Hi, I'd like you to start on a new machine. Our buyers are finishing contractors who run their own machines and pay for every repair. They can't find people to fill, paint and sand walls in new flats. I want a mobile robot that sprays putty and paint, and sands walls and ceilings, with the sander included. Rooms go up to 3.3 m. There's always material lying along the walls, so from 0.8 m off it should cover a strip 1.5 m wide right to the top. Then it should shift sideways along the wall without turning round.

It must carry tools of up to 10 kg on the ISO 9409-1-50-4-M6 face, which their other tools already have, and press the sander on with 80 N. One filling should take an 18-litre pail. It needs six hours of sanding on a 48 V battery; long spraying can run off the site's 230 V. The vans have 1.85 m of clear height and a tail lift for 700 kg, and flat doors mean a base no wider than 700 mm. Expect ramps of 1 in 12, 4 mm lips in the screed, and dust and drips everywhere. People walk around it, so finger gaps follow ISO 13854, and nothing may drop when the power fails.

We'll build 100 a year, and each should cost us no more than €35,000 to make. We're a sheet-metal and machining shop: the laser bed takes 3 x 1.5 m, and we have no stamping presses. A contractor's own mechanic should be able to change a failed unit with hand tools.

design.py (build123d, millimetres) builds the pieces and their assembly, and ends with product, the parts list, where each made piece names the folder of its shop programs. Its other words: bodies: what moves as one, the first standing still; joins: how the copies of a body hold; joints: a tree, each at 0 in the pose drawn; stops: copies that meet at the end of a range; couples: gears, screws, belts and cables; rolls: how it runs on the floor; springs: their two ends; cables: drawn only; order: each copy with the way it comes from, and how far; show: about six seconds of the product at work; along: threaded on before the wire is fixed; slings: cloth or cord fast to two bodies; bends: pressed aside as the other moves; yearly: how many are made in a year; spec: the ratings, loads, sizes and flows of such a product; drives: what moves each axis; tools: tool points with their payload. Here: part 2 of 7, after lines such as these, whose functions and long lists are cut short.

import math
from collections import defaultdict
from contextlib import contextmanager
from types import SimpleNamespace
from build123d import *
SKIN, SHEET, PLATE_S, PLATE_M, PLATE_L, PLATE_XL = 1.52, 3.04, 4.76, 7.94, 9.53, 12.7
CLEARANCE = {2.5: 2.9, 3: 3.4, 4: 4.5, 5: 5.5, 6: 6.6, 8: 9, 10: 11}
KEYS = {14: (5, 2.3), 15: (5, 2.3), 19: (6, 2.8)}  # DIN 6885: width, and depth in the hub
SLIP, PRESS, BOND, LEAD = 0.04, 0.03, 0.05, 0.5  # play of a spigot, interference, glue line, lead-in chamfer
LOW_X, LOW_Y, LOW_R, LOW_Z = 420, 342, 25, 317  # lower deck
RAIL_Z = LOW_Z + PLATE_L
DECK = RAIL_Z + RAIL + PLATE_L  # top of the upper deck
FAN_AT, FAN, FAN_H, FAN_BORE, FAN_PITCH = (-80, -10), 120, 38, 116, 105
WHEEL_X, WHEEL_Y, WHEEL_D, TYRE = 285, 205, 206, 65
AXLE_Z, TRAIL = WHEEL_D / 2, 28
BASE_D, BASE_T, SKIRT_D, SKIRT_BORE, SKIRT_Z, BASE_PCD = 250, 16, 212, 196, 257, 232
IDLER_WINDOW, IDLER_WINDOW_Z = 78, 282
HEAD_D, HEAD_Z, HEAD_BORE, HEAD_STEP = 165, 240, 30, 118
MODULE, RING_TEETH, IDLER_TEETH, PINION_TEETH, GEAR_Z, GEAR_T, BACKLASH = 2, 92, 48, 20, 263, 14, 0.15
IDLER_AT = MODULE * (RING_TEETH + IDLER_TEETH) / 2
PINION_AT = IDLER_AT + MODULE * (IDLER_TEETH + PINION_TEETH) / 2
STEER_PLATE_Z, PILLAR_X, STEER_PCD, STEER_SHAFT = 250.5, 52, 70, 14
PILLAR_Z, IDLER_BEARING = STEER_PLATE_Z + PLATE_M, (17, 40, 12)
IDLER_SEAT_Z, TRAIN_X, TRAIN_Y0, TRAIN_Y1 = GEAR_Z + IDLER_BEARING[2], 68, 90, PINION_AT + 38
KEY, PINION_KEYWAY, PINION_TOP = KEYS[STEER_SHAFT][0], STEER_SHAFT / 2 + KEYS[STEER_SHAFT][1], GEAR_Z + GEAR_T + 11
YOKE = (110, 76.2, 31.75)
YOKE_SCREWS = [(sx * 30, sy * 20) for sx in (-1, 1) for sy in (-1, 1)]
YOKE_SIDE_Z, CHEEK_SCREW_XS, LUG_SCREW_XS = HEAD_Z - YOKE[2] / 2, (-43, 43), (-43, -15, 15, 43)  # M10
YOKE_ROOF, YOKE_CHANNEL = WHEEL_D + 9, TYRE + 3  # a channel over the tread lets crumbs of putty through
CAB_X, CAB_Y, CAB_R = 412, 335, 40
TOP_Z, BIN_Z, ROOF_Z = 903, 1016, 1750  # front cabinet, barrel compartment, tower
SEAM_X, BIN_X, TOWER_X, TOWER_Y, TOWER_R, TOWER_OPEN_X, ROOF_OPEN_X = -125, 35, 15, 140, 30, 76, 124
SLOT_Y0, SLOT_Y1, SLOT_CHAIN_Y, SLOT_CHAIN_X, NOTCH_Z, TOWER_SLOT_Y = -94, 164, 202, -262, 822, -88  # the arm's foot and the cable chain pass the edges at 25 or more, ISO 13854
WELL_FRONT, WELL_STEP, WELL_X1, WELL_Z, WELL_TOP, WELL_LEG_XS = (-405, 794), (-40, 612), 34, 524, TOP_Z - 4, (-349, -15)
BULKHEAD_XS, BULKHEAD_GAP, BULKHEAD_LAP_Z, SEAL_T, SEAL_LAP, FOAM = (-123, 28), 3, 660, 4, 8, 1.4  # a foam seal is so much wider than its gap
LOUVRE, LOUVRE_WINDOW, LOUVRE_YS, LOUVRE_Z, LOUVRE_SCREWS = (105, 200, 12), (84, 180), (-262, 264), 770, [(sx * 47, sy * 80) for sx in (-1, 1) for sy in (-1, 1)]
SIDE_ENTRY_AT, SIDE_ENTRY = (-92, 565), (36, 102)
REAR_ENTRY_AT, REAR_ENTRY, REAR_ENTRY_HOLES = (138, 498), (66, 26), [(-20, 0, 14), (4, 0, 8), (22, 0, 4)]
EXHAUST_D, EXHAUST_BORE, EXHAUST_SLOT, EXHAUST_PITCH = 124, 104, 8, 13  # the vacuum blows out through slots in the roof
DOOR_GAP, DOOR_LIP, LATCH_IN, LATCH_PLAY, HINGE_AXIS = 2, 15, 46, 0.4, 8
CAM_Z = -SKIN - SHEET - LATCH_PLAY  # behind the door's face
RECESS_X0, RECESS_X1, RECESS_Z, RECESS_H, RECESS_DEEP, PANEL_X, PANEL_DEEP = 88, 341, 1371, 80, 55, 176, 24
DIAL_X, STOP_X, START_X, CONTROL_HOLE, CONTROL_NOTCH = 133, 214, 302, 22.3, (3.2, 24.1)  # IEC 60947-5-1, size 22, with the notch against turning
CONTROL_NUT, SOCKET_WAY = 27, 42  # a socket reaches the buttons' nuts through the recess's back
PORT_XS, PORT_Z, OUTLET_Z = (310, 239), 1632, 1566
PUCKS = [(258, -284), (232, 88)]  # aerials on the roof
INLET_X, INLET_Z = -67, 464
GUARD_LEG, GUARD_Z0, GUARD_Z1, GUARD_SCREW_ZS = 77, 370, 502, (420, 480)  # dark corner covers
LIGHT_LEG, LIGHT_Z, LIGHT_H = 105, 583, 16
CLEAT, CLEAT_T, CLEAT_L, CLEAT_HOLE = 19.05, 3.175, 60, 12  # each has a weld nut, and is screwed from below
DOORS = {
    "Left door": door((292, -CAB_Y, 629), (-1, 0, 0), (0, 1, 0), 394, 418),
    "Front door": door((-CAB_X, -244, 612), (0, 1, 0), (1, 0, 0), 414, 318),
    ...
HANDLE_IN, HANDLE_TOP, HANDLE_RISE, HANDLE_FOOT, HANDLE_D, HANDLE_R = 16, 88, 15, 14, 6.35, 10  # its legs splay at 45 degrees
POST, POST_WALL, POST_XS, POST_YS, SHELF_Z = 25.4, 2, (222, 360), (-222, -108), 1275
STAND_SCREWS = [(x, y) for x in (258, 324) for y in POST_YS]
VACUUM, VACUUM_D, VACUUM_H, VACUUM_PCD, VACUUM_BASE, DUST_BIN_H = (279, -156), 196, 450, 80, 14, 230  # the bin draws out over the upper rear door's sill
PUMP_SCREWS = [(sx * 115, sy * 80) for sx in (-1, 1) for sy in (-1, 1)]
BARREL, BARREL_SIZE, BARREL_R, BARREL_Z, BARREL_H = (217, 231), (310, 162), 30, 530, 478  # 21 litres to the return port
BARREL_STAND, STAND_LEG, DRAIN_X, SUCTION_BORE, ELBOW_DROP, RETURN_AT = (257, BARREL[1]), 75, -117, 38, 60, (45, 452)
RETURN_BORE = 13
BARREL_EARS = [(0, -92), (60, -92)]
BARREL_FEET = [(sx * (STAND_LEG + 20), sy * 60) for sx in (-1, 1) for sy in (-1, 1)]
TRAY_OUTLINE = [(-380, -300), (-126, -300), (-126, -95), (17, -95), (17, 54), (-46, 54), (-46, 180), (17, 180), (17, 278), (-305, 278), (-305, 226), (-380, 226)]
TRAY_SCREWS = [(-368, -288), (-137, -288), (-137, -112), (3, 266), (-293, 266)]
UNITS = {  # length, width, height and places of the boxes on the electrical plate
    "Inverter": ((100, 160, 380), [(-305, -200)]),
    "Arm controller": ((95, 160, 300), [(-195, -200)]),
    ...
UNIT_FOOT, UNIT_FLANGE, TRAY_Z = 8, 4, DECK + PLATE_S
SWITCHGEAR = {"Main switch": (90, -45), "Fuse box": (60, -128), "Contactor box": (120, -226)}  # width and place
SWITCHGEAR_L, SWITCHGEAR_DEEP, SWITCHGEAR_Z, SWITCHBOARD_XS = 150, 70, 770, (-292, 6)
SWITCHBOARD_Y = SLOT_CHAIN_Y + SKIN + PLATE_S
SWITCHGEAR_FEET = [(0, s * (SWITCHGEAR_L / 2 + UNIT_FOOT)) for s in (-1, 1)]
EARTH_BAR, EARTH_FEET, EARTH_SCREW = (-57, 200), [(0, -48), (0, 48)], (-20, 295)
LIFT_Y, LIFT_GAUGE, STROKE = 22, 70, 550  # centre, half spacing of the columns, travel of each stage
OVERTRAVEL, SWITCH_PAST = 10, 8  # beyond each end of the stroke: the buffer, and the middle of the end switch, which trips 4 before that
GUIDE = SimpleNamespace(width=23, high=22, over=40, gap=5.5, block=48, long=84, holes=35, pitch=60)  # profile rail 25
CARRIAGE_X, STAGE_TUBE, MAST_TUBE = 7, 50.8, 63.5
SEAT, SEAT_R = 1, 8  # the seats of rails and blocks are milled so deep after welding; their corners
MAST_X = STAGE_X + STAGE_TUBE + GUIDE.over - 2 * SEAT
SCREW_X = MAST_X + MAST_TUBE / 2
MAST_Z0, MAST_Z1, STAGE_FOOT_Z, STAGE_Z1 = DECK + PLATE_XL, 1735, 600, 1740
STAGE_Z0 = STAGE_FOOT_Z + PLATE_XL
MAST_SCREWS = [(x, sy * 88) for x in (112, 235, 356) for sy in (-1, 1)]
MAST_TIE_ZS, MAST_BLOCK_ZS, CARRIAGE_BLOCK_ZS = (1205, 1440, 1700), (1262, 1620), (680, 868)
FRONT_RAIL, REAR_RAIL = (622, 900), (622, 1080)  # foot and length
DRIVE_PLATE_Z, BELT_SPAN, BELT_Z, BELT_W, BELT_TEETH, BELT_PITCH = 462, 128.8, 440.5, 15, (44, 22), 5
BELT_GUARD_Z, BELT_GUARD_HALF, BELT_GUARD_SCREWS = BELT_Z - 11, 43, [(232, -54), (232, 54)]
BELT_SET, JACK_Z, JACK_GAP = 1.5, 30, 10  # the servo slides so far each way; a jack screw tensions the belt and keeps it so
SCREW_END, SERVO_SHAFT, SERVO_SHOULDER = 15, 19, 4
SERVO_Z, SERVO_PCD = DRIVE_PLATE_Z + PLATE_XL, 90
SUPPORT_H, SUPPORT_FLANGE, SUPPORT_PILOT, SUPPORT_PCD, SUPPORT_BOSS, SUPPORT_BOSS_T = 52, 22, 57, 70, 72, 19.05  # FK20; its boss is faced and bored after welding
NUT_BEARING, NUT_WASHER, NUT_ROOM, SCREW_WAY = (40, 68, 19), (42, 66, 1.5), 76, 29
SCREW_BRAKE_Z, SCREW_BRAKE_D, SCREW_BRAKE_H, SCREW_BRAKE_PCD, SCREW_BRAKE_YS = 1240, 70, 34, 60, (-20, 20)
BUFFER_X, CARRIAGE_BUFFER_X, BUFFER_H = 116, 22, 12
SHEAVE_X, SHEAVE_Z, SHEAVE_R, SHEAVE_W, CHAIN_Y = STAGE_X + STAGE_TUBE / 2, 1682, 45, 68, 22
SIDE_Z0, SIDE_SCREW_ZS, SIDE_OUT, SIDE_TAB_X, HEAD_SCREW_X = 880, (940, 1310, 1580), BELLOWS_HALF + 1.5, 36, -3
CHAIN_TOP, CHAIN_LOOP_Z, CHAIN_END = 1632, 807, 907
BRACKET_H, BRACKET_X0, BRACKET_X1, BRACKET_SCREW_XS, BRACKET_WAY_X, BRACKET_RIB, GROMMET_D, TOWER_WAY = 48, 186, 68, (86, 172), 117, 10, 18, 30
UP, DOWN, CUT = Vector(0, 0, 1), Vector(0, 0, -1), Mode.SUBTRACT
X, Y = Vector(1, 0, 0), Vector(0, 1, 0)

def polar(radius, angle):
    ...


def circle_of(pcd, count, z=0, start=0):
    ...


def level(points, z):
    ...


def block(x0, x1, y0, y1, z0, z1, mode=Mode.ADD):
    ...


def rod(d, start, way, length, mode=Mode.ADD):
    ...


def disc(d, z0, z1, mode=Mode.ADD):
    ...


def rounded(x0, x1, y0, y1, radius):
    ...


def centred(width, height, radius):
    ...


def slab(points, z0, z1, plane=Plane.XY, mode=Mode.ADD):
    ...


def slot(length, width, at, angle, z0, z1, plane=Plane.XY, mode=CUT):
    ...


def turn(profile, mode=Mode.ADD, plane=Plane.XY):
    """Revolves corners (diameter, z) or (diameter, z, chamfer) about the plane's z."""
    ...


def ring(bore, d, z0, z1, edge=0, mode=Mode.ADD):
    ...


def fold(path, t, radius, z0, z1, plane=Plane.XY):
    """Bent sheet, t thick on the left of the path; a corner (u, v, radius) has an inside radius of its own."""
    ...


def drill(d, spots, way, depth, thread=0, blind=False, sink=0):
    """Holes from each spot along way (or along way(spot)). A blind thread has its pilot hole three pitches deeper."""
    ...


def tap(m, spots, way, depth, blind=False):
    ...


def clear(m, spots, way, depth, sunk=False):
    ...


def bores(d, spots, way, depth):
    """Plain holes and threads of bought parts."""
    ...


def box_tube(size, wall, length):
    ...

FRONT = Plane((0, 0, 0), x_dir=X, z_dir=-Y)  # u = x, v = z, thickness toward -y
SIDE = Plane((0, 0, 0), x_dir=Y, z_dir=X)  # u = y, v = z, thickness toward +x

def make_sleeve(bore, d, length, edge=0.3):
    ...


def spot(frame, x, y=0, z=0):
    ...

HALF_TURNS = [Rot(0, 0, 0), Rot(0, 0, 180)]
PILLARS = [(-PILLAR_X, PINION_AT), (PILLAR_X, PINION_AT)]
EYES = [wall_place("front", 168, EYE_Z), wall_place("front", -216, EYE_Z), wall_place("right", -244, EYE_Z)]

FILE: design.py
IDLER_PIN_L = RAIL_Z - STEER_PLATE_Z - 0.5


def make_idler_pin():
    """Hangs by its head in reamed holes of deck and steering plate, and so sets both centre distances."""
    seat = IDLER_BEARING[0] - SLIP / 2
    with BuildPart() as pin:
        turn([(0, -4), (24, -4, 1), (24, 0), (seat, 0), (seat, IDLER_PIN_L, 1), (0, IDLER_PIN_L)])
        tap(8, [(0, 0, IDLER_PIN_L)], DOWN, 16, blind=True)
    return pin.part


def make_idler_spacer():
    return make_sleeve(IDLER_BEARING[0] + 0.2, 22, LOW_Z - IDLER_SEAT_Z)


def make_idler_collar():
    return make_sleeve(IDLER_BEARING[0] + 0.2, 22, GEAR_Z - PILLAR_Z)


def make_pillar():
    return make_sleeve(9, 19, LOW_Z - PILLAR_Z)


def make_steering_plate():
    tongue = IDLER_WINDOW / 2 - 3  # covers the mesh from below
    half = [(tongue, TRAIN_Y0 + 1, 4), (tongue, SKIRT_D / 2 - 1), (TRAIN_X + 2, TRAIN_Y0 - 4), (TRAIN_X + 2, TRAIN_Y1 + 2, 20)]
    with BuildPart() as plate:
        slab(half + [(-p[0], *p[1:]) for p in half[::-1]], STEER_PLATE_Z, PILLAR_Z)
        rod(50.2, (0, PINION_AT, STEER_PLATE_Z), UP, PLATE_M, CUT)
        clear(8, level(PILLARS, PILLAR_Z), DOWN, PLATE_M)
        drill(IDLER_BEARING[0], [(0, IDLER_AT, PILLAR_Z)], DOWN, PLATE_M)
        clear(5, [(x, y + PINION_AT, z) for x, y, z in circle_of(STEER_PCD, 4, PILLAR_Z, 45)], DOWN, PLATE_M)
    return plate.part


def make_gear_guard():
    """Fences the idler and the pinion."""
    with BuildPart() as guard:
        fold([(TRAIN_X, TRAIN_Y0), (TRAIN_X, TRAIN_Y1), (-TRAIN_X, TRAIN_Y1), (-TRAIN_X, TRAIN_Y0)], SKIN, 20, PILLAR_Z, LOW_Z - 2)
        block(-TRAIN_X, TRAIN_X, TRAIN_Y0, TRAIN_Y0 + 20, LOW_Z - BASE_T - 2, LOW_Z, CUT)
    return guard.part


def make_steering_motor():
    with BuildPart() as motor:
        slab(rounded(-31, 31, -31, 31, 5), -22, 0)
        disc(60, -62, -22)  # planetary gearhead
        slab(rounded(-31, 31, -31, 31, 5), -76, -62)
        slab([(x * a, y * b) for a, b, order in ((1, 1, 1), (-1, 1, -1), (-1, -1, 1), (1, -1, -1)) for x, y in ((30, 22), (22, 30))[::order]], -160, -76)
        slab(rounded(-30, 30, -30, 30, 6), -180, -160)
        block(30, 44, -11, 11, -112, -88)  # plug
        disc(50, 0, 4)
        disc(STEER_SHAFT + 0.2, -30, 4, CUT)
        bores(5, circle_of(STEER_PCD, 4, 0, 45), DOWN, 10)
    return motor.part


def make_steering_shaft():
    with BuildPart() as shaft:
        disc(STEER_SHAFT - SLIP / 2, -29.8, PINION_TOP - STEER_PLATE_Z)
        block(0, 9, -2.48, 2.48, GEAR_Z + 1 - STEER_PLATE_Z, GEAR_Z + 22 - STEER_PLATE_Z)  # key
    return shaft.part


def make_yoke():
    x, y, z = YOKE
    with BuildPart() as yoke:
        block(-x / 2, x / 2, -y / 2, y / 2, HEAD_Z - z, HEAD_Z)
        block(-x / 2, x / 2, -YOKE_CHANNEL / 2, YOKE_CHANNEL / 2, HEAD_Z - z, YOKE_ROOF, CUT)
        drill(20, [(0, 0, HEAD_Z)], DOWN, HEAD_Z - YOKE_ROOF)
        drill(12, [(0, y / 2, YOKE_SIDE_Z)], -Y, y / 2 - 6)  # cable way
        clear(8, level(YOKE_SCREWS, YOKE_ROOF), UP, HEAD_Z - YOKE_ROOF, sunk=True)
        for s, xs in ((-1, LUG_SCREW_XS), (1, CHEEK_SCREW_XS)):
            tap(10, [(at, s * y / 2, YOKE_SIDE_Z) for at in xs], Y * -s, 20, blind=True)
    return yoke.part


def make_hub_drive_case():
    """About the axle: gear housing outboard, motor through the wheel."""
    face, top = YOKE[1] / 2, HEAD_Z - AXLE_Z  # the lug bears on the swivel's head
    with BuildPart() as case:
        slab([(-55, top, 8), (-55, 40), (55, 40), (55, top, 8)], face, face + 18, FRONT)  # lug
        slab([(-78, 58, 10), (-78, -22, 10), (-38, -76, 24), (42, -76, 30), (64, -36, 20), (64, 72, 6), (-62, 72, 6)], face, face + 28, FRONT)
        turn([(0, face - 2.5), (186, face - 2.5), (186, face + 4, 1.5), (92, face + 4), (92, face + 34, 1), (84, face + 34), (84, face + 52, 3), (58, face + 52), (56, face + 55), (0, face + 55)], plane=FRONT)
        turn([(0, face), (110, face), (110, -82, 2), (84, -82), (84, -108, 4), (0, -108)], plane=FRONT)  # motor, brake and encoder
        block(-16, 16, 56, 80, 50, 68)  # terminal box
        rod(76, (0, -face - 18, top - 40), -Y, 5)  # cover of the first gear stage
        bores(CLEARANCE[10], [(x, -face, YOKE_SIDE_Z - AXLE_Z) for x in LUG_SCREW_XS], -Y, 18)
        bores(17, [(x, -face - 23, YOKE_SIDE_Z - AXLE_Z) for x in LUG_SCREW_XS], Y, 11)
        bores(9, [(x, -face - 28, z) for x, z in ((-68, 52), (-68, -14), (-30, -64), (30, -64), (54, -24), (54, 26), (54, 62))], Y, 3)  # sunk screws
        bores(5, [(x, -face - 52, z) for x, z, _ in circle_of(70, 4, 0, 20)], Y, 3)
        bores(7, [(x, -face - 4, z) for x, z in (polar(86, a) for a in (-100, -60, -20, 20, 215))], Y, 2)
    return case.part


def make_hub_drive_output():
    with BuildPart() as hub:
        turn([(110.4, -TYRE / 2), (172, -TYRE / 2), (172, TYRE / 2 + 2.6), (110.4, TYRE / 2 + 2.6)], plane=FRONT)
    return hub.part


def make_tyre(width):
    with BuildPart() as tyre:
        turn([(172, -width / 2), (WHEEL_D, -width / 2, 5), (WHEEL_D, width / 2, 5), (172, width / 2)], plane=FRONT)
    return tyre.part


def make_castor_wheel():
    with BuildPart() as wheel:
        half = [(47, 30), (62, 30, 2), (66, 8), (152, 8), (158, 28), (172, 28)]
        turn([(p[0], -p[1], *p[2:]) for p in half] + half[::-1], plane=FRONT)
    return wheel.part


def make_castor_bearings():
    with BuildPart() as races:
        half = [(20, YOKE[1] / 2), (30, YOKE[1] / 2), (30, 29), (46.8, 29)]
        turn([(d, -z) for d, z in half] + half[::-1], plane=FRONT)
    return races.part


def make_castor_cheek():
    half = YOKE[0] / 2
    with BuildPart() as cheek:
        slab([(-half, HEAD_Z), (-TRAIL - 52, AXLE_Z + 40, 60), (-TRAIL - 52, AXLE_Z - 58, 50), (half - 12, AXLE_Z - 58, 56), (half, AXLE_Z + 60, 60), (half, HEAD_Z)], 0, PLATE_M, FRONT)
        for x in (-48, 20):
            slot(62, 20, (x, 160), 90, 0, PLATE_M, FRONT)
        drill(20, [(-TRAIL, -PLATE_M, AXLE_Z)], Y, PLATE_M)
        clear(10, [(x, -PLATE_M, YOKE_SIDE_Z) for x in CHEEK_SCREW_XS], Y, PLATE_M)
    return cheek.part


AXLE_L = YOKE[1] + 2 * PLATE_M - 0.5


def make_castor_axle():
    with BuildPart() as axle:
        turn([(0, -4), (28, -4, 1), (28, 0), (20 - SLIP, 0), (20 - SLIP, AXLE_L, 1), (0, AXLE_L)])
        tap(8, [(0, 0, AXLE_L)], DOWN, 16, blind=True)
    return axle.part


# ================================================================ cabinet
CORNER = CAB_R - SKIN  # inside radius of the shells
IN_X, IN_Y = CAB_X - SKIN, CAB_Y - SKIN
GUARD_SCREWS = [((CAB_X - 62, -IN_Y, z), -Y) for z in GUARD_SCREW_ZS] + [((IN_X, 62 - CAB_Y, z), X) for z in GUARD_SCREW_ZS]
INLET_SCREWS = [(sx * 41, sz * 35) for sx in (-1, 1) for sz in (-1, 1)]
BRACKET_Z = CHAIN_TOP - BRACKET_H / 2
BRACKET_SCREWS = [(x, TOWER_Y, BRACKET_Z + s * 12) for x in BRACKET_SCREW_XS for s in (-1, 1)]  # the front pair goes on into the mast's side


def leaf_outline(d, gap):
    right, top = d.width - gap, d.height / 2 - gap
    corner = [(right, d.step[1] - gap), (d.step[0] - gap, d.step[1] - gap), (d.step[0] - gap, top)] if d.step else [(right, top)]
    return [(gap, -top), (right, -top), *corner, (gap, top)]


def opening(name):
    d = DOORS[name]
    slab(leaf_outline(d, 0), -SKIN - 1, 1, Plane(d.plane.origin, x_dir=d.plane.x_dir, z_dir=-d.plane.y_dir), CUT)


def corner_holes(half):
    """For a corner cover's screws and a light strip's lead."""
    for at, way in GUARD_SCREWS:
        clear(4, [spot(half, *at)], spot(half, *way), SKIN)
    drill(6, [spot(half, CAB_X - LIGHT_LEG + 12, -IN_Y, LIGHT_Z)], spot(half, *-Y), SKIN)


def make_front_shell():
    with BuildPart() as shell:
        fold([(BIN_X - 0.5, CAB_Y), (-CAB_X, CAB_Y), (-CAB_X, -CAB_Y), (SEAM_X - 1, -CAB_Y)], SKIN, CORNER, DECK, TOP_Z)
        block(-CAB_X - 1, -IN_X + 1, SLOT_Y0, SLOT_Y1, NOTCH_Z, TOP_Z, CUT)
        opening("Front door")
        opening("Right door")
        corner_holes(HALF_TURNS[1])
        drill(62, [(INLET_X, CAB_Y, INLET_Z)], -Y, SKIN)
        clear(4, [(INLET_X + x, CAB_Y, INLET_Z + z) for x, z in INLET_SCREWS], -Y, SKIN)
        for eye in EYES:
            drill(20.2, [eye.position], eye.position - spot(eye, 0, 1), SKIN)
    return shell.part


def make_tower_shell():
    front, rear = [(TOWER_X, TOWER_SLOT_Y), (TOWER_X, -CAB_Y)], (CAB_X, -CAB_Y)
    with BuildPart() as shell:
        fold([(SEAM_X, -CAB_Y), rear, (CAB_X, CAB_Y), (BIN_X, CAB_Y)], SKIN, CORNER, DECK, TOP_Z)
        fold([(TOWER_X + CAB_R + 2, -CAB_Y), rear, (CAB_X, CAB_Y), (BIN_X, CAB_Y)], SKIN, CORNER, TOP_Z, BIN_Z)
        fold([*front, rear, (CAB_X, TOWER_Y - TOWER_R - 2)], SKIN, CORNER, TOP_Z + 1.5, ROOF_Z)
        fold([(CAB_X, 0), (CAB_X, TOWER_Y), (TOWER_OPEN_X, TOWER_Y)], SKIN, TOWER_R - SKIN, BIN_Z + 1.5, ROOF_Z)
        for name in ("Left door", "Upper rear door", "Lower rear door"):
            opening(name)
        block(RECESS_X0, RECESS_X1, -CAB_Y - 1, -IN_Y + 1, RECESS_Z - RECESS_H / 2, RECESS_Z + RECESS_H / 2, CUT)
        corner_holes(HALF_TURNS[0])
        drill(40.2, [(x, TOWER_Y, PORT_Z) for x in PORT_XS], -Y, SKIN)
        drill(20.2, [(x, TOWER_Y, OUTLET_Z) for x in PORT_XS], -Y, SKIN)
        drill(TOWER_WAY, [(BRACKET_WAY_X, TOWER_Y, BRACKET_Z)], -Y, SKIN)
        drill(6.4, BRACKET_SCREWS, -Y, SKIN)  # the rear pair takes clinch nuts
    return shell.part


def make_left_top():
    with BuildPart() as top:
        slab([(-IN_X, -IN_Y, CORNER), (SEAM_X - 1, -IN_Y), (SEAM_X - 1, SLOT_Y0), (-IN_X, SLOT_Y0)], TOP_Z - SKIN, TOP_Z)
    return top.part


def make_middle_top():
    with BuildPart() as top:
        slab([(SEAM_X, -IN_Y), (TOWER_X + CAB_R, -IN_Y), (TOWER_X + CAB_R, CAB_R - CAB_Y), (TOWER_X + 8, CAB_R - CAB_Y), (TOWER_X + 8, SLOT_Y0), (SEAM_X, SLOT_Y0)], TOP_Z - SKIN, TOP_Z)
    return top.part


def make_right_top():
    with BuildPart() as top:
        slab([(-IN_X, SLOT_Y1), (SLOT_CHAIN_X, SLOT_Y1), (SLOT_CHAIN_X, SLOT_CHAIN_Y), (BIN_X - 0.5, SLOT_CHAIN_Y), (BIN_X - 0.5, IN_Y), (-IN_X, IN_Y, CORNER)], TOP_Z - SKIN, TOP_Z)
    return top.part


def make_compartment_top():
    with BuildPart() as top:
        slab([(BIN_X + 20, TOWER_Y - SKIN), (CAB_X - TOWER_R, TOWER_Y - SKIN), (CAB_X - TOWER_R, TOWER_Y - TOWER_R), (IN_X, TOWER_Y - TOWER_R), (IN_X, IN_Y, CORNER), (BIN_X + 20, IN_Y)], BIN_Z - SKIN, BIN_Z)
        fold([(BIN_X + 30, BIN_Z), (BIN_X, BIN_Z), (BIN_X, TOP_Z - 10)], SKIN, SKIN, -IN_Y, SKIN - TOWER_Y, FRONT)
        opening("Lid")
    return top.part


def make_roof():
    with BuildPart() as roof:
        slab([(TOWER_X + SKIN, -IN_Y, CORNER), (IN_X, -IN_Y, CORNER), (IN_X, TOWER_Y - SKIN, TOWER_R - SKIN), (ROOF_OPEN_X, TOWER_Y - SKIN), (ROOF_OPEN_X, TOWER_SLOT_Y), (TOWER_X + SKIN, TOWER_SLOT_Y)], ROOF_Z - SKIN, ROOF_Z)
        drill(20.2, level(PUCKS, ROOF_Z), DOWN, SKIN)
        for x in range(-3 * EXHAUST_PITCH, 4 * EXHAUST_PITCH, EXHAUST_PITCH):
            slot(round(2 * math.sqrt((EXHAUST_BORE / 2 - 3) ** 2 - x ** 2)), EXHAUST_SLOT, (VACUUM[0] + x, VACUUM[1]), 90, ROOF_Z - SKIN, ROOF_Z)
    return roof.part


def leaf(name):
    """A door flush in its opening, with a stiffening lip at each end."""
    d = DOORS[name]
    top, corners = d.height / 2 - DOOR_GAP, leaf_outline(d, DOOR_GAP)
    with BuildPart() as panel:
        slab([(x, max(2 * SKIN - top, min(z, top - 2 * SKIN))) for x, z in corners], -SKIN, 0, FRONT)
        fold([(DOOR_LIP, -top), (0, -top), (0, 20 - top)][::-1], SKIN, SKIN, 22, corners[1][0] - 12, SIDE)
        fold([(DOOR_LIP, top), (0, top), (0, top - 20)], SKIN, SKIN, 22, corners[-2][0] - 12, SIDE)
        if name != "Lid":
            drill(20.2, [(d.width - LATCH_IN, 0, d.latch)], Y, SKIN)
            clear(4, [(d.width - LATCH_IN, 0, d.latch + s * 40) for s in (-1, 1)], Y, SKIN)
    return panel.part


def make_left_door():
    return leaf("Left door")


def make_front_door():
    return leaf("Front door")


def make_right_door():
    return leaf("Right door")


def make_upper_rear_door():
    return leaf("Upper rear door")


def make_lower_rear_door():
    return leaf("Lower rear door")


def make_lid():
    return leaf("Lid")


def door_seal(name):
    """Its lip fills the gap round the door."""
    d, lip = DOORS[name], DOOR_GAP + 0.4
    with BuildPart() as seal:
        slab(leaf_outline(d, -SEAL_LAP), -SKIN - 2, -SKIN, FRONT)
        for z in d.hinges:
            block(-12, 12, SKIN, SKIN + 2, z - 23, z + 23, CUT)
        block(d.width - 12, d.width + 12, SKIN, SKIN + 2, d.latch - 71, d.latch + 71, CUT)
        slab(leaf_outline(d, 0), -SKIN, -0.3, FRONT)
        slab(leaf_outline(d, lip), -SKIN - 2, 0, FRONT, CUT)
        slab([(lip, 0.3), (lip, SKIN + 2), (-0.3, SKIN + 2)], lip - d.height / 2, d.height / 2 - lip, mode=CUT)  # the door's heel swings past
    return seal.part


def make_lid_handle():
    top, low = HANDLE_TOP / 2, HANDLE_D / 2
    half = [(top, low + HANDLE_RISE), (top + HANDLE_RISE, low), (top + HANDLE_RISE + HANDLE_FOOT, low)]
    with BuildPart() as handle:
        with BuildLine(Plane.XZ) as path:
            FilletPolyline(*((-x, z) for x, z in half[::-1]), *half, radius=HANDLE_R)
        with BuildSketch(Plane((-half[-1][0], 0, low), z_dir=X)):
            Circle(HANDLE_D / 2)
        sweep(path=path.line)
    return handle.part


def make_strike():
    """The door shuts on its face, and the latch's cam turns behind it."""
    with BuildPart() as strike:
        slab(rounded(-10, 14, -70, 70, 3), -SKIN - SHEET, -SKIN, FRONT)
    return strike.part


KNUCKLE = HINGE_AXIS - SKIN  # the open door lies against the knuckle's side


def make_hinge_frame_leaf():
    """About the pin; the door's outer face is at y = -HINGE_AXIS."""
    with BuildPart() as leaf:
        slab([(-19, -KNUCKLE), (-13, -KNUCKLE), (-13, 13), (-KNUCKLE, 13), (-KNUCKLE, 0), (4, 0), (4, 18, 3), (-19, 18, 3)], -8, 8)
        block(-21, -11, -KNUCKLE, 3 - KNUCKLE, -22, 22)  # welding foot
        disc(2 * KNUCKLE - 2, -8, 8)
        disc(5.1, -8, 8, CUT)
    return leaf.part


def make_hinge_door_leaf():
    with BuildPart() as leaf:
        for s in (-1, 1):
            slab([(-4, -KNUCKLE), (22, -KNUCKLE), (22, -3), (4, 4.5, 3), (-4, 4.5, 3)], min(s * 8.2, s * 16), max(s * 8.2, s * 16))
        disc(5, -16, 16)
    return leaf.part


def make_latch_body():
    """On the door's outer face, z outward, y along the door's edge."""
    with BuildPart() as latch:
        slot(110, 28, (0, 0), 90, 0, 6, mode=Mode.ADD)
        chamfer(latch.faces().sort_by(Axis.Z)[-1].edges(), 1.5)
        slot(62, 16, (0, -20), 90, 5, 6)  # the flush lever's seam
        disc(20, -SKIN - SHEET + 0.2, 0)
        disc(12.1, -6, 6, CUT)
        bores(4, [(0, s * 40, 0) for s in (-1, 1)], UP, 5.2)
    return latch.part


def make_latch_spindle():
    with BuildPart() as spindle:
        disc(12, CAM_Z, 5.2)
        disc(15, 5.1, 6)
        block(-4, 4, -4, 4, CAM_Z - PLATE_S + 0.2, CAM_Z)
        disc(5, CAM_Z - PLATE_S, 2.5, CUT)
    return spindle.part

def make_latch_cam():
    with BuildPart() as cam:
        slab([(-10, -10, 6), (LATCH_IN + 2, -8, 6), (LATCH_IN + 2, 8, 6), (-10, 10, 6)], CAM_Z - PLATE_S, CAM_Z)
        block(-4.1, 4.1, -4.1, 4.1, CAM_Z - PLATE_S, CAM_Z, CUT)
    return cam.part


def control_holes(xs, y):
    """In a sheet whose face lies at y."""
    wide, high = CONTROL_NOTCH
    bores(CONTROL_HOLE, [(x, y, RECESS_Z) for x in xs], Y, SKIN)
    for x in xs:
        block(x - wide / 2, x + wide / 2, y, y + SKIN, RECESS_Z, RECESS_Z + high - CONTROL_HOLE / 2, CUT)


def make_recess():
    x0, x1, z0, z1, back = RECESS_X0 - SKIN, RECESS_X1 + SKIN, RECESS_Z - RECESS_H / 2 - SKIN, RECESS_Z + RECESS_H / 2 + SKIN, RECESS_DEEP - CAB_Y + SKIN
    with BuildPart() as pan:
        fold([(-IN_Y, z0), (back, z0), (back, z1), (-IN_Y, z1)], SKIN, SKIN, x0 + 2 * SKIN, x1 - 2 * SKIN, SIDE)
        fold([(x1, -IN_Y), (x1, back), (x0, back), (x0, -IN_Y)], SKIN, SKIN, z0 + 2 * SKIN + 0.5, z1 - 2 * SKIN - 0.5)
        control_holes([DIAL_X], back - SKIN)
        drill(SOCKET_WAY, [(x, back, RECESS_Z) for x in (STOP_X, START_X)], -Y, SKIN)
    return pan.part


def make_switch_panel():
    face, back = PANEL_DEEP - CAB_Y, RECESS_DEEP - CAB_Y
    with BuildPart() as panel:
        fold([(PANEL_X, back), (PANEL_X, face), (RECESS_X1 - 2 * SKIN, face), (RECESS_X1 - 2 * SKIN, back)], SKIN, SKIN, RECESS_Z - RECESS_H / 2 + SKIN, RECESS_Z + RECESS_H / 2 - SKIN)
        control_holes((STOP_X, START_X), face)
    return panel.part


def make_panel_fitting(face, neck=20, long=14):
    """A round fitting on a threaded neck, z outward; face: its corners from the panel to the axis."""
    with BuildPart() as fitting:
        turn([(0, -long), (neck, -long, 0.8), (neck, 0), *face])
    return fitting.part


def make_control(face):
    """A fitting of size 22, with the key that lies in the panel's notch."""
    body, (wide, high) = make_panel_fitting(face, 22), CONTROL_NOTCH
    with BuildPart() as control:
        add(body)
        block(0.1 - wide / 2, wide / 2 - 0.1, 0, high - CONTROL_HOLE / 2 - 0.3, 0.2 - SKIN, 0)
    return control.part


def make_panel_nut(thread, flats):
    with BuildPart() as nut:
        slab([polar(flats / math.sqrt(3), 60 * k) for k in range(6)], 0, 5)
        disc(thread, 0, 5, CUT)
    return nut.part


def make_dust_port():
    with BuildPart() as port:
        turn([(32, -24), (40, -24, 0.8), (40, 0), (54, 0), (54, 8, 1), (46, 8), (46, 14), (50, 14), (50, 30, 2), (32, 30, 1)])
    return port.part


def barbs(d, z0, z1):
    """The corners of a hose tail for the bore d, from its root to its tip."""
    pitch = (z1 - z0) / 4
    return [(d, z0), *(corner for k in (1, 2, 3) for corner in ((d - 1, z0 + k * pitch), (d + 0.5, z0 + k * pitch))), (d - 1, z1)]


def make_return_port():
    with BuildPart() as port:
        turn([(9, -16), (20, -16, 0.8), (20, 0), (30, 0), (30, 9, 1), *barbs(RETURN_BORE, 9, 34), (9, 34)])
    return port.part


def make_putty_outlet():
    with BuildPart() as outlet:
        turn([(13, -16), (20, -16, 0.8), (20, 0), (30, 0), (30, 9, 1), (21, 9), (21, 34, 1), (13, 34)])
    return outlet.part


def make_square_fitting(width, height, proud, window):
    with BuildPart() as fitting:
        slab(rounded(-width / 2, width / 2, -height / 2, height / 2, 2), 0, proud)
        disc(20, -14, 0)
        disc(window, proud - 1.5, proud, CUT)
    return fitting.part


def make_inlet():
    with BuildPart() as inlet:
        slab(rounded(-50, 50, -44, 44, 4), 0, 7)
        turn([(0, 7), (76, 7), (76, 14, 3), (0, 14)])  # flap
        block(34, 46, -10, 10, 7, 15)
        disc(60, -42, 0)
        bores(4, level(INLET_SCREWS, 0), UP, 6)
    return inlet.part


def make_corner_cover():
    with BuildPart() as cover:
        fold([(CAB_X, GUARD_LEG - CAB_Y), (CAB_X, -CAB_Y), (CAB_X - GUARD_LEG, -CAB_Y)], PLATE_S, CAB_R, GUARD_Z0, GUARD_Z1)
        for at, way in GUARD_SCREWS:
            tap(4, [Vector(at) + way * (SKIN + PLATE_S)], -way, PLATE_S)
    return cover.part


def make_light_strip():
    with BuildPart() as strip:
        fold([(CAB_X, LIGHT_LEG - CAB_Y), (CAB_X, -CAB_Y), (CAB_X - LIGHT_LEG, -CAB_Y)], 5, CAB_R, LIGHT_Z - LIGHT_H / 2, LIGHT_Z + LIGHT_H / 2)
        fillet([e for e in strip.edges().filter_by(lambda e: abs(e.length - 5) < 1e-6) if e.center().Y > LIGHT_LEG - CAB_Y - 1 or e.center().X < CAB_X - LIGHT_LEG + 1], LIGHT_H / 2 - 1)
    return strip.part


def make_cleat():
    with BuildPart() as cleat:
        slab([(0, 0), (CLEAT, 0), (CLEAT, CLEAT_T), (CLEAT_T, CLEAT_T), (CLEAT_T, CLEAT), (0, CLEAT)], -CLEAT_L / 2, CLEAT_L / 2, SIDE)
        clear(6, [(0, CLEAT_HOLE, 0)], UP, CLEAT_T)
    return cleat.part


def well_slope(x):
    (x0, z0), (x1, z1) = WELL_FRONT, WELL_STEP
    return z0 + (z1 - z0) * (x - x0) / (x1 - x0)


WELL_CLEATS = [Pos(x, y, TRAY_Z) * Rot(0, 0, angle) for x, sides in zip(WELL_LEG_XS, (((SLOT_Y0 - SKIN, 180), (SLOT_CHAIN_Y + SKIN, 0)), ((SLOT_Y0, 0), (SLOT_CHAIN_Y, 180)))) for y, angle in sides]


def make_well_floor():
    """Falls to a shelf, which holds the lower bellows and sheds to the wet side."""
    with BuildPart() as floor:
        fold([(WELL_X1, WELL_Z), (WELL_STEP[0], WELL_Z), WELL_STEP, WELL_FRONT], SKIN, SKIN, -SLOT_CHAIN_Y, -SLOT_Y0, FRONT)
    return floor.part


def make_well_wall():
    front, rear, land = WELL_FRONT[0] - 3, WELL_X1, 6
    (a0, a1), (b0, b1) = ((x - CLEAT_L / 2, x + CLEAT_L / 2) for x in WELL_LEG_XS)
    under = lambda x: (x, well_slope(x) - land, 3)
    with BuildPart() as wall:
        slab([(front, WELL_TOP, 3), under(front), under(a0), (a0, TRAY_Z), (a1, TRAY_Z), under(a1), under(b0), (b0, TRAY_Z), (b1, TRAY_Z), (b1, WELL_Z - SKIN, 3), (rear, WELL_Z - SKIN), (rear, WELL_TOP, 3)], 0, SKIN, FRONT)
    return wall.part


# The bulkheads' edges, and the frames of what sits on their wet faces, with y up
BULKHEAD_Y, BULKHEAD_Z0, BULKHEAD_Z1, WELL_LEFT, WELL_RIGHT = IN_Y - BULKHEAD_GAP, DECK + BULKHEAD_GAP, TOP_Z - SKIN - BULKHEAD_GAP, SLOT_Y0 - SKIN, SLOT_CHAIN_Y + SKIN
LOUVRES = [Plane((x + SKIN, y, LOUVRE_Z), x_dir=Y, z_dir=X) for x, y in zip(BULKHEAD_XS, LOUVRE_YS)]
ENTRIES = [Plane((SIDE_ENTRY_AT[0], WELL_LEFT - SKIN, SIDE_ENTRY_AT[1]), x_dir=X, z_dir=-Y), Plane((BULKHEAD_XS[1] + SKIN, *REAR_ENTRY_AT), x_dir=Y, z_dir=X)]


def bulkhead_openings(louvre, entry, window):
    slab(centred(*LOUVRE_WINDOW, 2), -SKIN, 0, louvre, CUT)
    clear(4, [louvre.from_local_coords(p) for p in level(LOUVRE_SCREWS, 0)], -X, SKIN)
    slab(centred(*window, 4), -SKIN, 0, entry, CUT)


def make_side_bulkhead():
    """Runs from the left shell to the well, and closes the side under it."""
    front, rear = BULKHEAD_XS
    with BuildPart() as bulkhead:
        fold([(rear, WELL_LEFT), (front, WELL_LEFT), (front, -BULKHEAD_Y)], SKIN, SKIN, BULKHEAD_Z0, BULKHEAD_Z1)
        slab([(front + 20, BULKHEAD_LAP_Z, 5), (rear + 1, BULKHEAD_LAP_Z), (rear + 1, TOP_Z), (front + 20, TOP_Z)], -WELL_LEFT, SKIN - WELL_LEFT, FRONT, CUT)
        bulkhead_openings(LOUVRES[0], ENTRIES[0], SIDE_ENTRY)
    return bulkhead.part


def make_rear_bulkhead():
    """Stands under the well's shelf, and runs on to the right shell."""
    left, x, shelf = WELL_LEFT - SKIN, BULKHEAD_XS[1], WELL_Z - SKIN
    with BuildPart() as bulkhead:
        slab([(left, BULKHEAD_Z0), (BULKHEAD_Y, BULKHEAD_Z0), (BULKHEAD_Y, BULKHEAD_Z1), (WELL_RIGHT, BULKHEAD_Z1), (WELL_RIGHT, shelf), (left, shelf)], x, x + SKIN, SIDE)
        bulkhead_openings(LOUVRES[1], ENTRIES[1], REAR_ENTRY)
    return bulkhead.part


def make_bulkhead_seal():
    """One foam strip on the wet faces, squeezed against both shells, both tops and the deck."""
    (front, rear), left, out = (x + SKIN for x in BULKHEAD_XS), WELL_LEFT - SKIN, FOAM * BULKHEAD_GAP
    with BuildPart() as seal:
        for x, y0, y1, s in ((front, left - 2, left - 2, -1), (rear, left - SEAL_T, WELL_RIGHT, 1)):
            outer, inner = ((s * (BULKHEAD_Y + k), BULKHEAD_Z0 - k, BULKHEAD_Z1 + k) for k in (out, -SEAL_LAP))
            slab([(y0, outer[1]), outer[:2], outer[::2], (y1, outer[2]), (y1, inner[2]), inner[::2], inner[:2], (y0, inner[1])], x, x + SEAL_T, SIDE)
        block(front + 2, rear, left - SEAL_T, left, BULKHEAD_Z0 - out, BULKHEAD_Z0 + SEAL_LAP)
    return seal.part


def make_louvre():
    """Its slats overlap, and fall toward the wet side."""
    (wide, high, deep), (inside, tall) = LOUVRE, LOUVRE_WINDOW
    with BuildPart() as vent:
        slab(centred(wide, high, 4), 0, deep)
        slab(centred(inside, tall, 2), 0, deep, mode=CUT)
        for y in range(-84, 85, 14):
            slab([(y + 6, 0), (y + 8.5, 0), (y - 6, deep), (y - 8.5, deep)], -inside / 2 - 1, inside / 2 + 1, SIDE)
        bores(4, level(LOUVRE_SCREWS, 0), UP, 6)
    return vent.part


def make_cable_entry(window, holes):
    with BuildPart() as entry:
        slab(centred(*window, 4), -SKIN, 0)
        for z in (0, -SKIN - 2.5):  # lips
            slab(centred(window[0] + 4, window[1] + 4, 6), z, z + 2.5)
        for x, y, d in holes:
            rod(d, (x, y, 2.5), DOWN, SKIN + 5, CUT)
    return entry.part


def make_switchboard():
    half = SWITCHGEAR_L / 2 + 3 * UNIT_FOOT
    with BuildPart() as panel:
        slab(rounded(*SWITCHBOARD_XS, SWITCHGEAR_Z - half, SWITCHGEAR_Z + half, 6), -SWITCHBOARD_Y, -WELL_RIGHT, FRONT)
        tap(4, [(x, SWITCHBOARD_Y, SWITCHGEAR_Z + z) for _, x in SWITCHGEAR.values() for _, z in SWITCHGEAR_FEET], -Y, PLATE_S)
    return panel.part


# ================================================================ inside the cabinet
def make_frame_foot():
    with BuildPart() as foot:
        slab(rounded(POST_XS[0] - 20, POST_XS[1] + 20, POST_YS[0] - 17, POST_YS[1] + 17, 6), DECK, DECK + PLATE_S)
        clear(6, level(STAND_SCREWS, DECK), UP, PLATE_S)
    return foot.part


def make_frame_post():
    with BuildPart() as post:
        box_tube(POST, POST_WALL, SHELF_Z - DECK - PLATE_S)
        drill(4, [(POST / 2, 0, 40)], -X, POST_WALL)  # vent for welding
    return post.part


def make_shelf():
    with BuildPart() as shelf:
        slab(rounded(POST_XS[0] - 18, POST_XS[1] + 20, VACUUM[1] - 96, VACUUM[1] + 92, 12), SHELF_Z, SHELF_Z + PLATE_S)
        clear(6, [spot(Pos(*VACUUM), *p) for p in circle_of(VACUUM_PCD, 4, SHELF_Z, 45)], UP, PLATE_S)
    return shelf.part


EXHAUST_Z = ROOF_Z - SKIN - BULKHEAD_GAP


def make_vacuum():
    d, h, rim = VACUUM_D, VACUUM_H, VACUUM_BASE + DUST_BIN_H + 0.2
    with BuildPart() as vacuum:
        disc(d - 10, 0, VACUUM_BASE)
        block(-d / 2 - 10, 18 - d / 2, -45, 45, 0, rim + 22)  # back
        disc(d - 9.6, VACUUM_BASE, rim, CUT)
        turn([(0, rim), (d, rim), (d, rim + 22), (d - 10, rim + 22), (d - 10, h - 60), (d - 40, h, 12), (0, h)])  # filter and motor head
        ring(EXHAUST_BORE, EXHAUST_D, h, EXHAUST_Z - SHELF_Z - PLATE_S)
        for x in PORT_XS:
            rod(36, (x - VACUUM[0], 0, PORT_Z - SHELF_Z - PLATE_S), Y, d / 2 + 6)
        bores(6, circle_of(VACUUM_PCD, 4, 0, 45), UP, 12)
    return vacuum.part


def make_dust_bin():
    d, low, high = VACUUM_D - 10, VACUUM_BASE, VACUUM_BASE + DUST_BIN_H
    with BuildPart() as tub:
        turn([(0, low), (d, low, 4), (d, high), (d - 6, high), (d - 6, low + 3), (0, low + 3)])
        block(d / 2 - 2, d / 2 + 12, -8, 8, high - 150, high - 40)  # grip, with the lever that lifts it to its seal
    return tub.part


PUMP_IN, PUMP_OUT, PUMP_RETURN, PUMP_DRAIN = Vector(80, 40, 60), Vector(130, 10, 190), Vector(132, -66, 200), Vector(80, -45, 60)
DRAIN_THREAD, SUCTION_THREAD, PRESSURE_THREAD = (26.44, 1.814, 14), (41.91, 2.309, 16), (16.66, 1.337, 11)  # G3/4, G1 1/4 and G3/8, ISO 228: diameter, pitch, length
PUMP_PORTS = ((DRAIN_THREAD, PUMP_DRAIN, Y), (SUCTION_THREAD, PUMP_IN, -Y), (PRESSURE_THREAD, PUMP_OUT, -X))
TAIL_L, NIPPLE_L = 35, 20  # what the hose fittings stand out


def make_pump():
    with BuildPart() as pump:
        slab(rounded(-130, 130, -95, 95, 12), 0, 8)
        block(-60, 20, -60, 60, 8, 290)  # stand
        slab(rounded(0, 130, 250, 450, 30), -80, 80, FRONT)  # crank and gear case
        turn([(0, -128), (130, -128, 8), (130, -100), (160, -100, 4), (160, 0), (0, 0)], plane=Plane((0, 0, 350), x_dir=Y, z_dir=X))  # motor
        turn([(0, 36), (56, 36, 4), (56, 90), (70, 90), (70, 215), (50, 215), (50, 250), (0, 250)], plane=Plane((80, 0, 0)))  # piston cylinder
        rod(52, PUMP_IN, -Y, PUMP_IN.Y - PUMP_DRAIN.Y)  # suction housing
        rod(26, PUMP_OUT, -X, 50)
        rod(44, (80, -66, 130), UP, 110)  # filter, with pressure sensor, relief valve and dump valve
        rod(20, PUMP_RETURN - X * 25, -X, 27)
        turn([(0, -25), *barbs(RETURN_BORE, -25, 0), (0, 0)], plane=Plane(PUMP_RETURN, z_dir=X))
        rod(22, (80, 0, PUMP_OUT.Z), -Y, 66)
        for (d, _, deep), at, way in PUMP_PORTS:
            bores(d, [at], way, deep + 2)
        bores(19, [PUMP_DRAIN], Y, PUMP_IN.Y - PUMP_DRAIN.Y)
        bores(9, level(PUMP_SCREWS, 0), UP, 8)
    return pump.part


def make_drain_valve():
    """At the lowest point of the suction line, behind the left door."""
    d, _, deep = DRAIN_THREAD
    with BuildPart() as valve:
        turn([(19, -deep), (d, -deep, 1), (d, 0), (38, 0, 2), (38, 40, 2), (25, 40), (25, 66, 1), (19, 66)])
        rod(12, (0, 14, 20), Y, 18)
        block(-8, 70, 28, 32, 12, 28)  # lever
    return valve.part


def make_hose_fitting(thread, bore, flats, end, length):
    d, _, deep = thread
    with BuildPart() as fitting:
        with BuildSketch():
            RegularPolygon(flats / 2, 6, major_radius=False)
            Circle(d / 2 - 1, mode=CUT)
        extrude(amount=8)
        turn([(bore, -deep), (d, -deep, 1), (d, 8), (end, 8), (end, length, 1), (bore, length)] if end != d else [(bore, -deep), (d, -deep, 1), (d, length, 1), (bore, length)])
    return fitting.part


def make_barrel_stand():
    leg, foot = STAND_LEG, STAND_LEG + 34
    with BuildPart() as stand:
        fold([(-foot, DECK + SHEET), (-leg, DECK + SHEET), (-leg, BARREL_Z), (leg, BARREL_Z), (leg, DECK + SHEET), (foot, DECK + SHEET)][::-1], SHEET, SHEET, -76, 102, FRONT)
        clear(6, [(x + BARREL[0] - BARREL_STAND[0], y, BARREL_Z) for x, y in BARREL_EARS], DOWN, SHEET)
        clear(6, level(BARREL_FEET, DECK), UP, SHEET)
    return stand.part


RETURN_PORT = Vector(RETURN_AT[0], -BARREL_SIZE[1] / 2, RETURN_AT[1])


def make_barrel_wall():
    x, y = BARREL_SIZE[0] / 2, BARREL_SIZE[1] / 2
    with BuildPart() as wall:
        fold([(0.25, -y), (x, -y), (x, y), (-x, y), (-x, -y), (-0.25, -y)], SKIN, BARREL_R - SKIN, SHEET, SHEET + BARREL_H)
        drill(20.2, [RETURN_PORT], Y, SKIN)
    return wall.part


def make_barrel_seal():
    """Sits on the rim, and is squeezed by the compartment's top."""
    x, y, rim, gap = BARREL_SIZE[0] / 2, BARREL_SIZE[1] / 2, SHEET + BARREL_H, BIN_Z - SKIN - BARREL_Z - SHEET - BARREL_H
    band = lambda out: rounded(-x - out, x + out, -y - out, y + out, BARREL_R + out)
    with BuildPart() as seal:
        slab(band(2), rim - 8, rim)
        slab(band(0), rim - 8, rim, mode=CUT)
        slab(band(2), rim, rim + FOAM * gap)
        slab(band(-SKIN - 2), rim, rim + FOAM * gap, mode=CUT)
    return seal.part


def make_barrel_bottom():
    x, y = BARREL_SIZE[0] / 2 + 2, BARREL_SIZE[1] / 2 + 2
    with BuildPart() as bottom:
        slab([(-x, -y, BARREL_R), (-15, -y), (-15, -y - 17, 6), (75, -y - 17, 6), (75, -y), (x, -y, BARREL_R), (x, y, BARREL_R), (-x, y, BARREL_R)], 0, SHEET)
        drill(OUTLET_D + 0.2, [(DRAIN_X, 0, SHEET)], DOWN, SHEET)
        clear(6, level(BARREL_EARS, SHEET), DOWN, SHEET)
    return bottom.part


OUTLET_D, OUTLET_L, ELBOW_TAIL = 44, 12, 90


def make_barrel_outlet():
    with BuildPart() as outlet:
        turn([(SUCTION_BORE, -OUTLET_L, LEAD), (52, -OUTLET_L, LEAD), (52, 0), (OUTLET_D, 0), (OUTLET_D, SHEET), (SUCTION_BORE, SHEET, LEAD)])
    return outlet.part


def make_outlet_elbow():
    with BuildPart() as elbow:
        with BuildLine(SIDE) as path:
            FilletPolyline((0, -OUTLET_L), (0, -ELBOW_DROP), (TAIL_L - ELBOW_TAIL, -ELBOW_DROP), radius=42)
        with BuildSketch(Plane.XY.offset(-OUTLET_L)):
            Circle(21.2)
            Circle(SUCTION_BORE / 2, mode=CUT)
        sweep(path=path.line)
        turn([(SUCTION_BORE, -8), (42.4, -8), (42.4, 0), *barbs(SUCTION_BORE, 0, TAIL_L), (34, TAIL_L), (34, 0)], plane=Plane((0, TAIL_L - ELBOW_TAIL, -ELBOW_DROP), x_dir=UP, z_dir=-Y))
    return elbow.part


def unit_feet(name):
    return [(0, s * (UNITS[name][0][1] / 2 + UNIT_FOOT)) for s in (-1, 1)]


def make_electrical_plate():
    with BuildPart() as plate:
        slab([(*p, 6) for p in TRAY_OUTLINE], DECK, TRAY_Z)
        clear(6, level(TRAY_SCREWS, DECK), UP, PLATE_S)
        tap(4, [spot(Pos(*at), *p, DECK) for name, (_, places) in UNITS.items() for at in places for p in unit_feet(name)], UP, PLATE_S)
        tap(4, [spot(Pos(*EARTH_BAR), *p, DECK) for p in EARTH_FEET], UP, PLATE_S)
        clear(6, [spot(at, 0, CLEAT_HOLE, -PLATE_S) for at in WELL_CLEATS], UP, PLATE_S, sunk=True)
        bores(FAN_BORE, [(*FAN_AT, DECK)], UP, PLATE_S)
        tap(4, [spot(Pos(*FAN_AT), *p, DECK) for p in FAN_SCREWS], UP, PLATE_S)
    return plate.part


FAN_SCREWS = [(sx * FAN_PITCH / 2, sy * FAN_PITCH / 2) for sx in (-1, 1) for sy in (-1, 1)]


def make_fan():
    """Blows upward."""
    with BuildPart() as fan:
        slab(centred(FAN, FAN, 6), 0, FAN_H)
        disc(FAN_BORE, 0, FAN_H, CUT)
        disc(48, 3, FAN_H)
        for angle in range(0, 360, 72):
            slab([(-16, 6), (-14, 6), (16, 28), (14, 28)], 16, 54, SIDE.rotated((0, 0, angle)))
        for d in range(62, FAN_BORE, 16):
            ring(d - 4, d, FAN_H - 2, FAN_H)
        for x, y in ((FAN_BORE / 2 + 1, 2), (2, FAN_BORE / 2 + 1)):
            block(-x, x, -y, y, FAN_H - 4, FAN_H)
        bores(4.5, level(FAN_SCREWS, 0), UP, FAN_H)
        bores(8, level(FAN_SCREWS, FAN_H), DOWN, 2)
    return fan.part


def make_earth_bar():
    with BuildPart() as bar:
        block(-6, 6, -55, 55, 0, UNIT_FLANGE)
        block(-6, 6, -40, 40, 0, 14)
        bores(4.5, level(EARTH_FEET, 0), UP, UNIT_FLANGE)
    return bar.part


def make_earth_stud():
    with BuildPart() as stud:
        turn([(0, 0), (12, 0), (12, 2), (6, 2), (6, 12, 0.5), (0, 12)])
    return stud.part


def make_unit(name):
    """A cased electrical unit on two feet, with cooling slots and its plugs on top."""
    x, y, z = UNITS[name][0]
    with BuildPart() as unit:
        slab(rounded(-x / 2, x / 2, -y / 2, y / 2, 3), 0, z)
        block(-10, 10, -y / 2 - 2 * UNIT_FOOT, y / 2 + 2 * UNIT_FOOT, 0, UNIT_FLANGE)
        for k in range(-2, 3):
            block(-x / 2, 4 - x / 2, k * y / 7 - 3, k * y / 7 + 3, 12, z - 12, CUT)
        block(-x / 2 + 7, x / 2 - 7, -y / 2 + 8, y / 2 - 8, z, z + 10)
        bores(4.5, level(unit_feet(name), 0), UP, UNIT_FLANGE)
    return unit.part


def make_switchgear(name, fuses=0):
    """A closed case on two feet, with its terminals at the ends; its face has fuse holders, or else the switch's handle."""
    wide, half, face = SWITCHGEAR[name][0], SWITCHGEAR_L / 2, SWITCHGEAR_DEEP
    with BuildPart() as case:
        slab(centred(wide, SWITCHGEAR_L, 3), 0, face)
        block(-10, 10, -half - 2 * UNIT_FOOT, half + 2 * UNIT_FOOT, 0, UNIT_FLANGE)
        bores(4.5, level(SWITCHGEAR_FEET, 0), UP, UNIT_FLANGE)
        for k in range(fuses):
            x = 15 * (k - (fuses - 1) / 2)
            block(x - 6, x + 6, -30, 30, face, face + 10)
        if not fuses:
            disc(66, face, face + 6)
            slab(centred(14, 60, 6), face + 6, face + 25)
            rod(8, (-7, 18, face + 15), X, 14, CUT)  # for a padlock
    return case.part


# ================================================================ lift; y is measured from its centre plane
COLUMNS = (-LIFT_GAUGE, LIFT_GAUGE)
BLOCK_HOLES = [(a * GUIDE.holes / 2, b * GUIDE.holes / 2) for a in (-1, 1) for b in (-1, 1)]
MAST_GAP, STAGE_GAP = LIFT_GAUGE - MAST_TUBE / 2, LIFT_GAUGE - STAGE_TUBE / 2  # half the room between the columns
SERVO_X = SCREW_X + BELT_SPAN
STAGE_SIDE_X, MAST_SIDE_X = SHEAVE_X + 4, SCREW_X + 4
SWITCH_Y, SWITCH_ZS, SWITCH_T, SWITCH_GAP = -91, (STAGE_FOOT_Z - SWITCH_PAST, STAGE_Z0 + STROKE + SWITCH_PAST), 12, 2  # the end switches face the stage's foot


def rail_holes(rail):
    return [rail[0] + GUIDE.pitch * (k + 0.5) for k in range(rail[1] // GUIDE.pitch)]


MAST_SEATS = [(z - MAST_Z0 - GUIDE.long / 2 - 4, z - MAST_Z0 + GUIDE.long / 2 + 4) for z in MAST_BLOCK_ZS]
STAGE_SEATS = [(foot - STAGE_Z0 - SEAT_R, foot + length - STAGE_Z0 + SEAT_R) for foot, length in (FRONT_RAIL, REAR_RAIL)]


def make_mast_foot():
    with BuildPart() as foot:
        slab(rounded(MAST_SCREWS[0][0] - 16, MAST_SCREWS[-1][0] + 16, -106, 106, 10), DECK, MAST_Z0)
        clear(10, level(MAST_SCREWS, DECK), UP, PLATE_XL)
    return foot.part


def make_mast_column():
    with BuildPart() as column:
        box_tube(MAST_TUBE, PLATE_S, MAST_Z1 - MAST_Z0)
        for z0, z1 in MAST_SEATS:
            block(-MAST_TUBE, SEAT - MAST_TUBE / 2, -MAST_TUBE, MAST_TUBE, z0, z1, CUT)
        blocks = [(y, z + dz - MAST_Z0) for z in MAST_BLOCK_ZS for y, dz in BLOCK_HOLES]
        clear(6, [(-MAST_TUBE / 2, *p) for p in blocks], X, PLATE_S + 1)
        drill(11, [(MAST_TUBE / 2, *p) for p in blocks], -X, PLATE_S + 1)  # the screws' heads pass the rear wall
        tap(5, [(MAST_SIDE_X - SCREW_X, MAST_TUBE / 2, z - MAST_Z0) for z in SIDE_SCREW_ZS[:2]], -Y, PLATE_S)
        tap(4, [(-MAST_TUBE / 2, SWITCH_Y + LIFT_GAUGE, z + s * 12 - MAST_Z0) for z in SWITCH_ZS for s in (-1, 1)], X, PLATE_S)
    return column.part


def make_mast_tie():
    with BuildPart() as tie:
        slab(rounded(-LIFT_GAUGE - 16, LIFT_GAUGE + 16, -25, 25, 4), 0, PLATE_M, SIDE)
        tap(6, [(0, y, 0) for y in SCREW_BRAKE_YS], X, PLATE_M)  # the lowest one takes the brake's bracket
    return tie.part


def make_mast_bar():
    """Carries a buffer for the stage; the upper one also holds the chains' fixed ends."""
    with BuildPart() as bar:
        slab([(103, -42, 5), (121, -42), (121, -72, 3), (MAST_X, -72), (MAST_X, 72), (121, 72, 3), (121, 42), (103, 42, 5)], 0, PLATE_XL)
        rod(NUT_ROOM, (SCREW_X, 0, 0), UP, PLATE_XL, CUT)
        tap(6, [(BUFFER_X, 0, 0)], UP, PLATE_XL)
        tap(8, [(SHEAVE_X + SHEAVE_R, s * CHAIN_Y, 0) for s in (-1, 1)], UP, PLATE_XL)
    return bar.part


def make_drive_plate():
    rear = MAST_X + MAST_TUBE
    half = [(MAST_X - 12, -MAST_GAP, 4), (rear, -MAST_GAP), (rear, -84), (rear + 24, -84, 8), (SERVO_X + 50, -50, 10)]
    with BuildPart() as plate:
        slab(half + [(p[0], -p[1], *p[2:]) for p in half[::-1]], DRIVE_PLATE_Z, SERVO_Z)
        drill(SUPPORT_PILOT + 3, [(SCREW_X, 0, SERVO_Z)], DOWN, PLATE_XL)
        drill(70 + 2 * BELT_SET, [(SERVO_X, 0, SERVO_Z)], DOWN, PLATE_XL)
        drill(5 + 2 * BELT_SET, [spot(Pos(SERVO_X), *p) for p in circle_of(SERVO_PCD, 4, SERVO_Z, 45)], DOWN, PLATE_XL)
        clear(5, level(BELT_GUARD_SCREWS, SERVO_Z), DOWN, PLATE_XL)
    return plate.part


def support_boss(bore, high):
    half = SUPPORT_BOSS / 2
    with BuildPart() as boss:
        slab(rounded(-half, half, -half, half, 4), 0, high)
        disc(bore, 0, high, CUT)
    return boss.part


def make_support_boss():
    """Its face is square to the guide blocks' seats, and its bore is parallel to them."""
    blank = support_boss(SUPPORT_PILOT + SLIP, SUPPORT_BOSS_T - SEAT)
    with BuildPart() as boss:
        add(blank)
        tap(6, circle_of(SUPPORT_PCD, 4, SUPPORT_BOSS_T - SEAT, 45), DOWN, 10, blind=True)
    return boss.part


def make_jack_lug():
    with BuildPart() as lug:
        slab([(-16, 0), (16, 0), (10, JACK_Z + 10, 4), (-10, JACK_Z + 10, 4)], -PLATE_M, 0, SIDE)
        tap(6, [(0, 0, JACK_Z)], -X, PLATE_M)
    return lug.part


TIE_BACK = MAST_X + MAST_TUBE + PLATE_M
SCREW_BRAKE_HOLES = circle_of(SCREW_BRAKE_PCD, 3, 0, 60)


def make_brake_bracket():
    """Its screws are tightened last, so that it takes the screw's own line."""
    half = SCREW_BRAKE_D / 2 + 1
    with BuildPart() as bracket:
        fold([(TIE_BACK + PLATE_S, MAST_TIE_ZS[0] - 20), (TIE_BACK + PLATE_S, SCREW_BRAKE_Z), (SCREW_X - half - 2, SCREW_BRAKE_Z)], PLATE_S, PLATE_S, -half, half, FRONT)
        drill(20, [(SCREW_X, 0, SCREW_BRAKE_Z)], DOWN, PLATE_S)
        tap(4, [(SCREW_X + x, y, SCREW_BRAKE_Z) for x, y, _ in SCREW_BRAKE_HOLES], DOWN, PLATE_S)
        clear(6, [(TIE_BACK, y, MAST_TIE_ZS[0]) for y in SCREW_BRAKE_YS], X, PLATE_S)
    return bracket.part


def make_screw_brake():
    with BuildPart() as brake:
        turn([(30.3, 0), (SCREW_BRAKE_D, 0), (SCREW_BRAKE_D, SCREW_BRAKE_H, 1), (30.3, SCREW_BRAKE_H), (30.3, 15.2), (50.3, 15.2), (50.3, 10.8), (30.3, 10.8)])
        bores(4.5, SCREW_BRAKE_HOLES, UP, SCREW_BRAKE_H)
    return brake.part


def make_screw_brake_hub():
    key, deep = KEYS[SCREW_END]
    with BuildPart() as rotor:
        turn([(SCREW_END + SLIP / 2, 2), (30, 2), (30, 11), (50, 11), (50, 15), (30, 15), (30, 28), (SCREW_END + SLIP / 2, 28)])
        block(-SCREW_END / 2 - deep, 0, -key / 2, key / 2, 2, 28, CUT)  # keyway
    return rotor.part


def make_belt_guard():
    half, top, end = BELT_GUARD_HALF, DRIVE_PLATE_Z - SKIN, SERVO_X + 46
    side = [(half, BELT_GUARD_Z), (half, top), (half + 20, top)]
    with BuildPart() as guard:
        fold([(-y, z) for y, z in side[::-1]] + side, SKIN, SKIN, MAST_X + MAST_TUBE + 4, end - 2 * SKIN, SIDE)
        fold([(end - 20, BELT_GUARD_Z), (end, BELT_GUARD_Z), (end, top)], SKIN, SKIN, 2 * SKIN + 0.5 - half, half - 2 * SKIN - 0.5, FRONT)
        drill(6.4, level(BELT_GUARD_SCREWS, top), UP, SKIN)  # clinch nuts
    return guard.part


def make_screw_support():
    with BuildPart() as unit:
        slab(rounded(-34, 34, -34, 34, 6), 0, SUPPORT_FLANGE)
        turn([(0, 0), (SUPPORT_PILOT, 0), (SUPPORT_PILOT, SUPPORT_FLANGE - SUPPORT_H, LEAD), (0, SUPPORT_FLANGE - SUPPORT_H)])
        disc(34.3, SUPPORT_FLANGE - SUPPORT_H, SUPPORT_FLANGE, CUT)
        bores(6.6, circle_of(SUPPORT_PCD, 4, 0, 45), UP, SUPPORT_FLANGE)
    return unit.part


def shaft_key(d, z):
    width, deep = KEYS[d]
    block(0.3 - d / 2 - deep, 0, 0.02 - width / 2, width / 2 - 0.02, z + 1, z + BELT_W - 1)
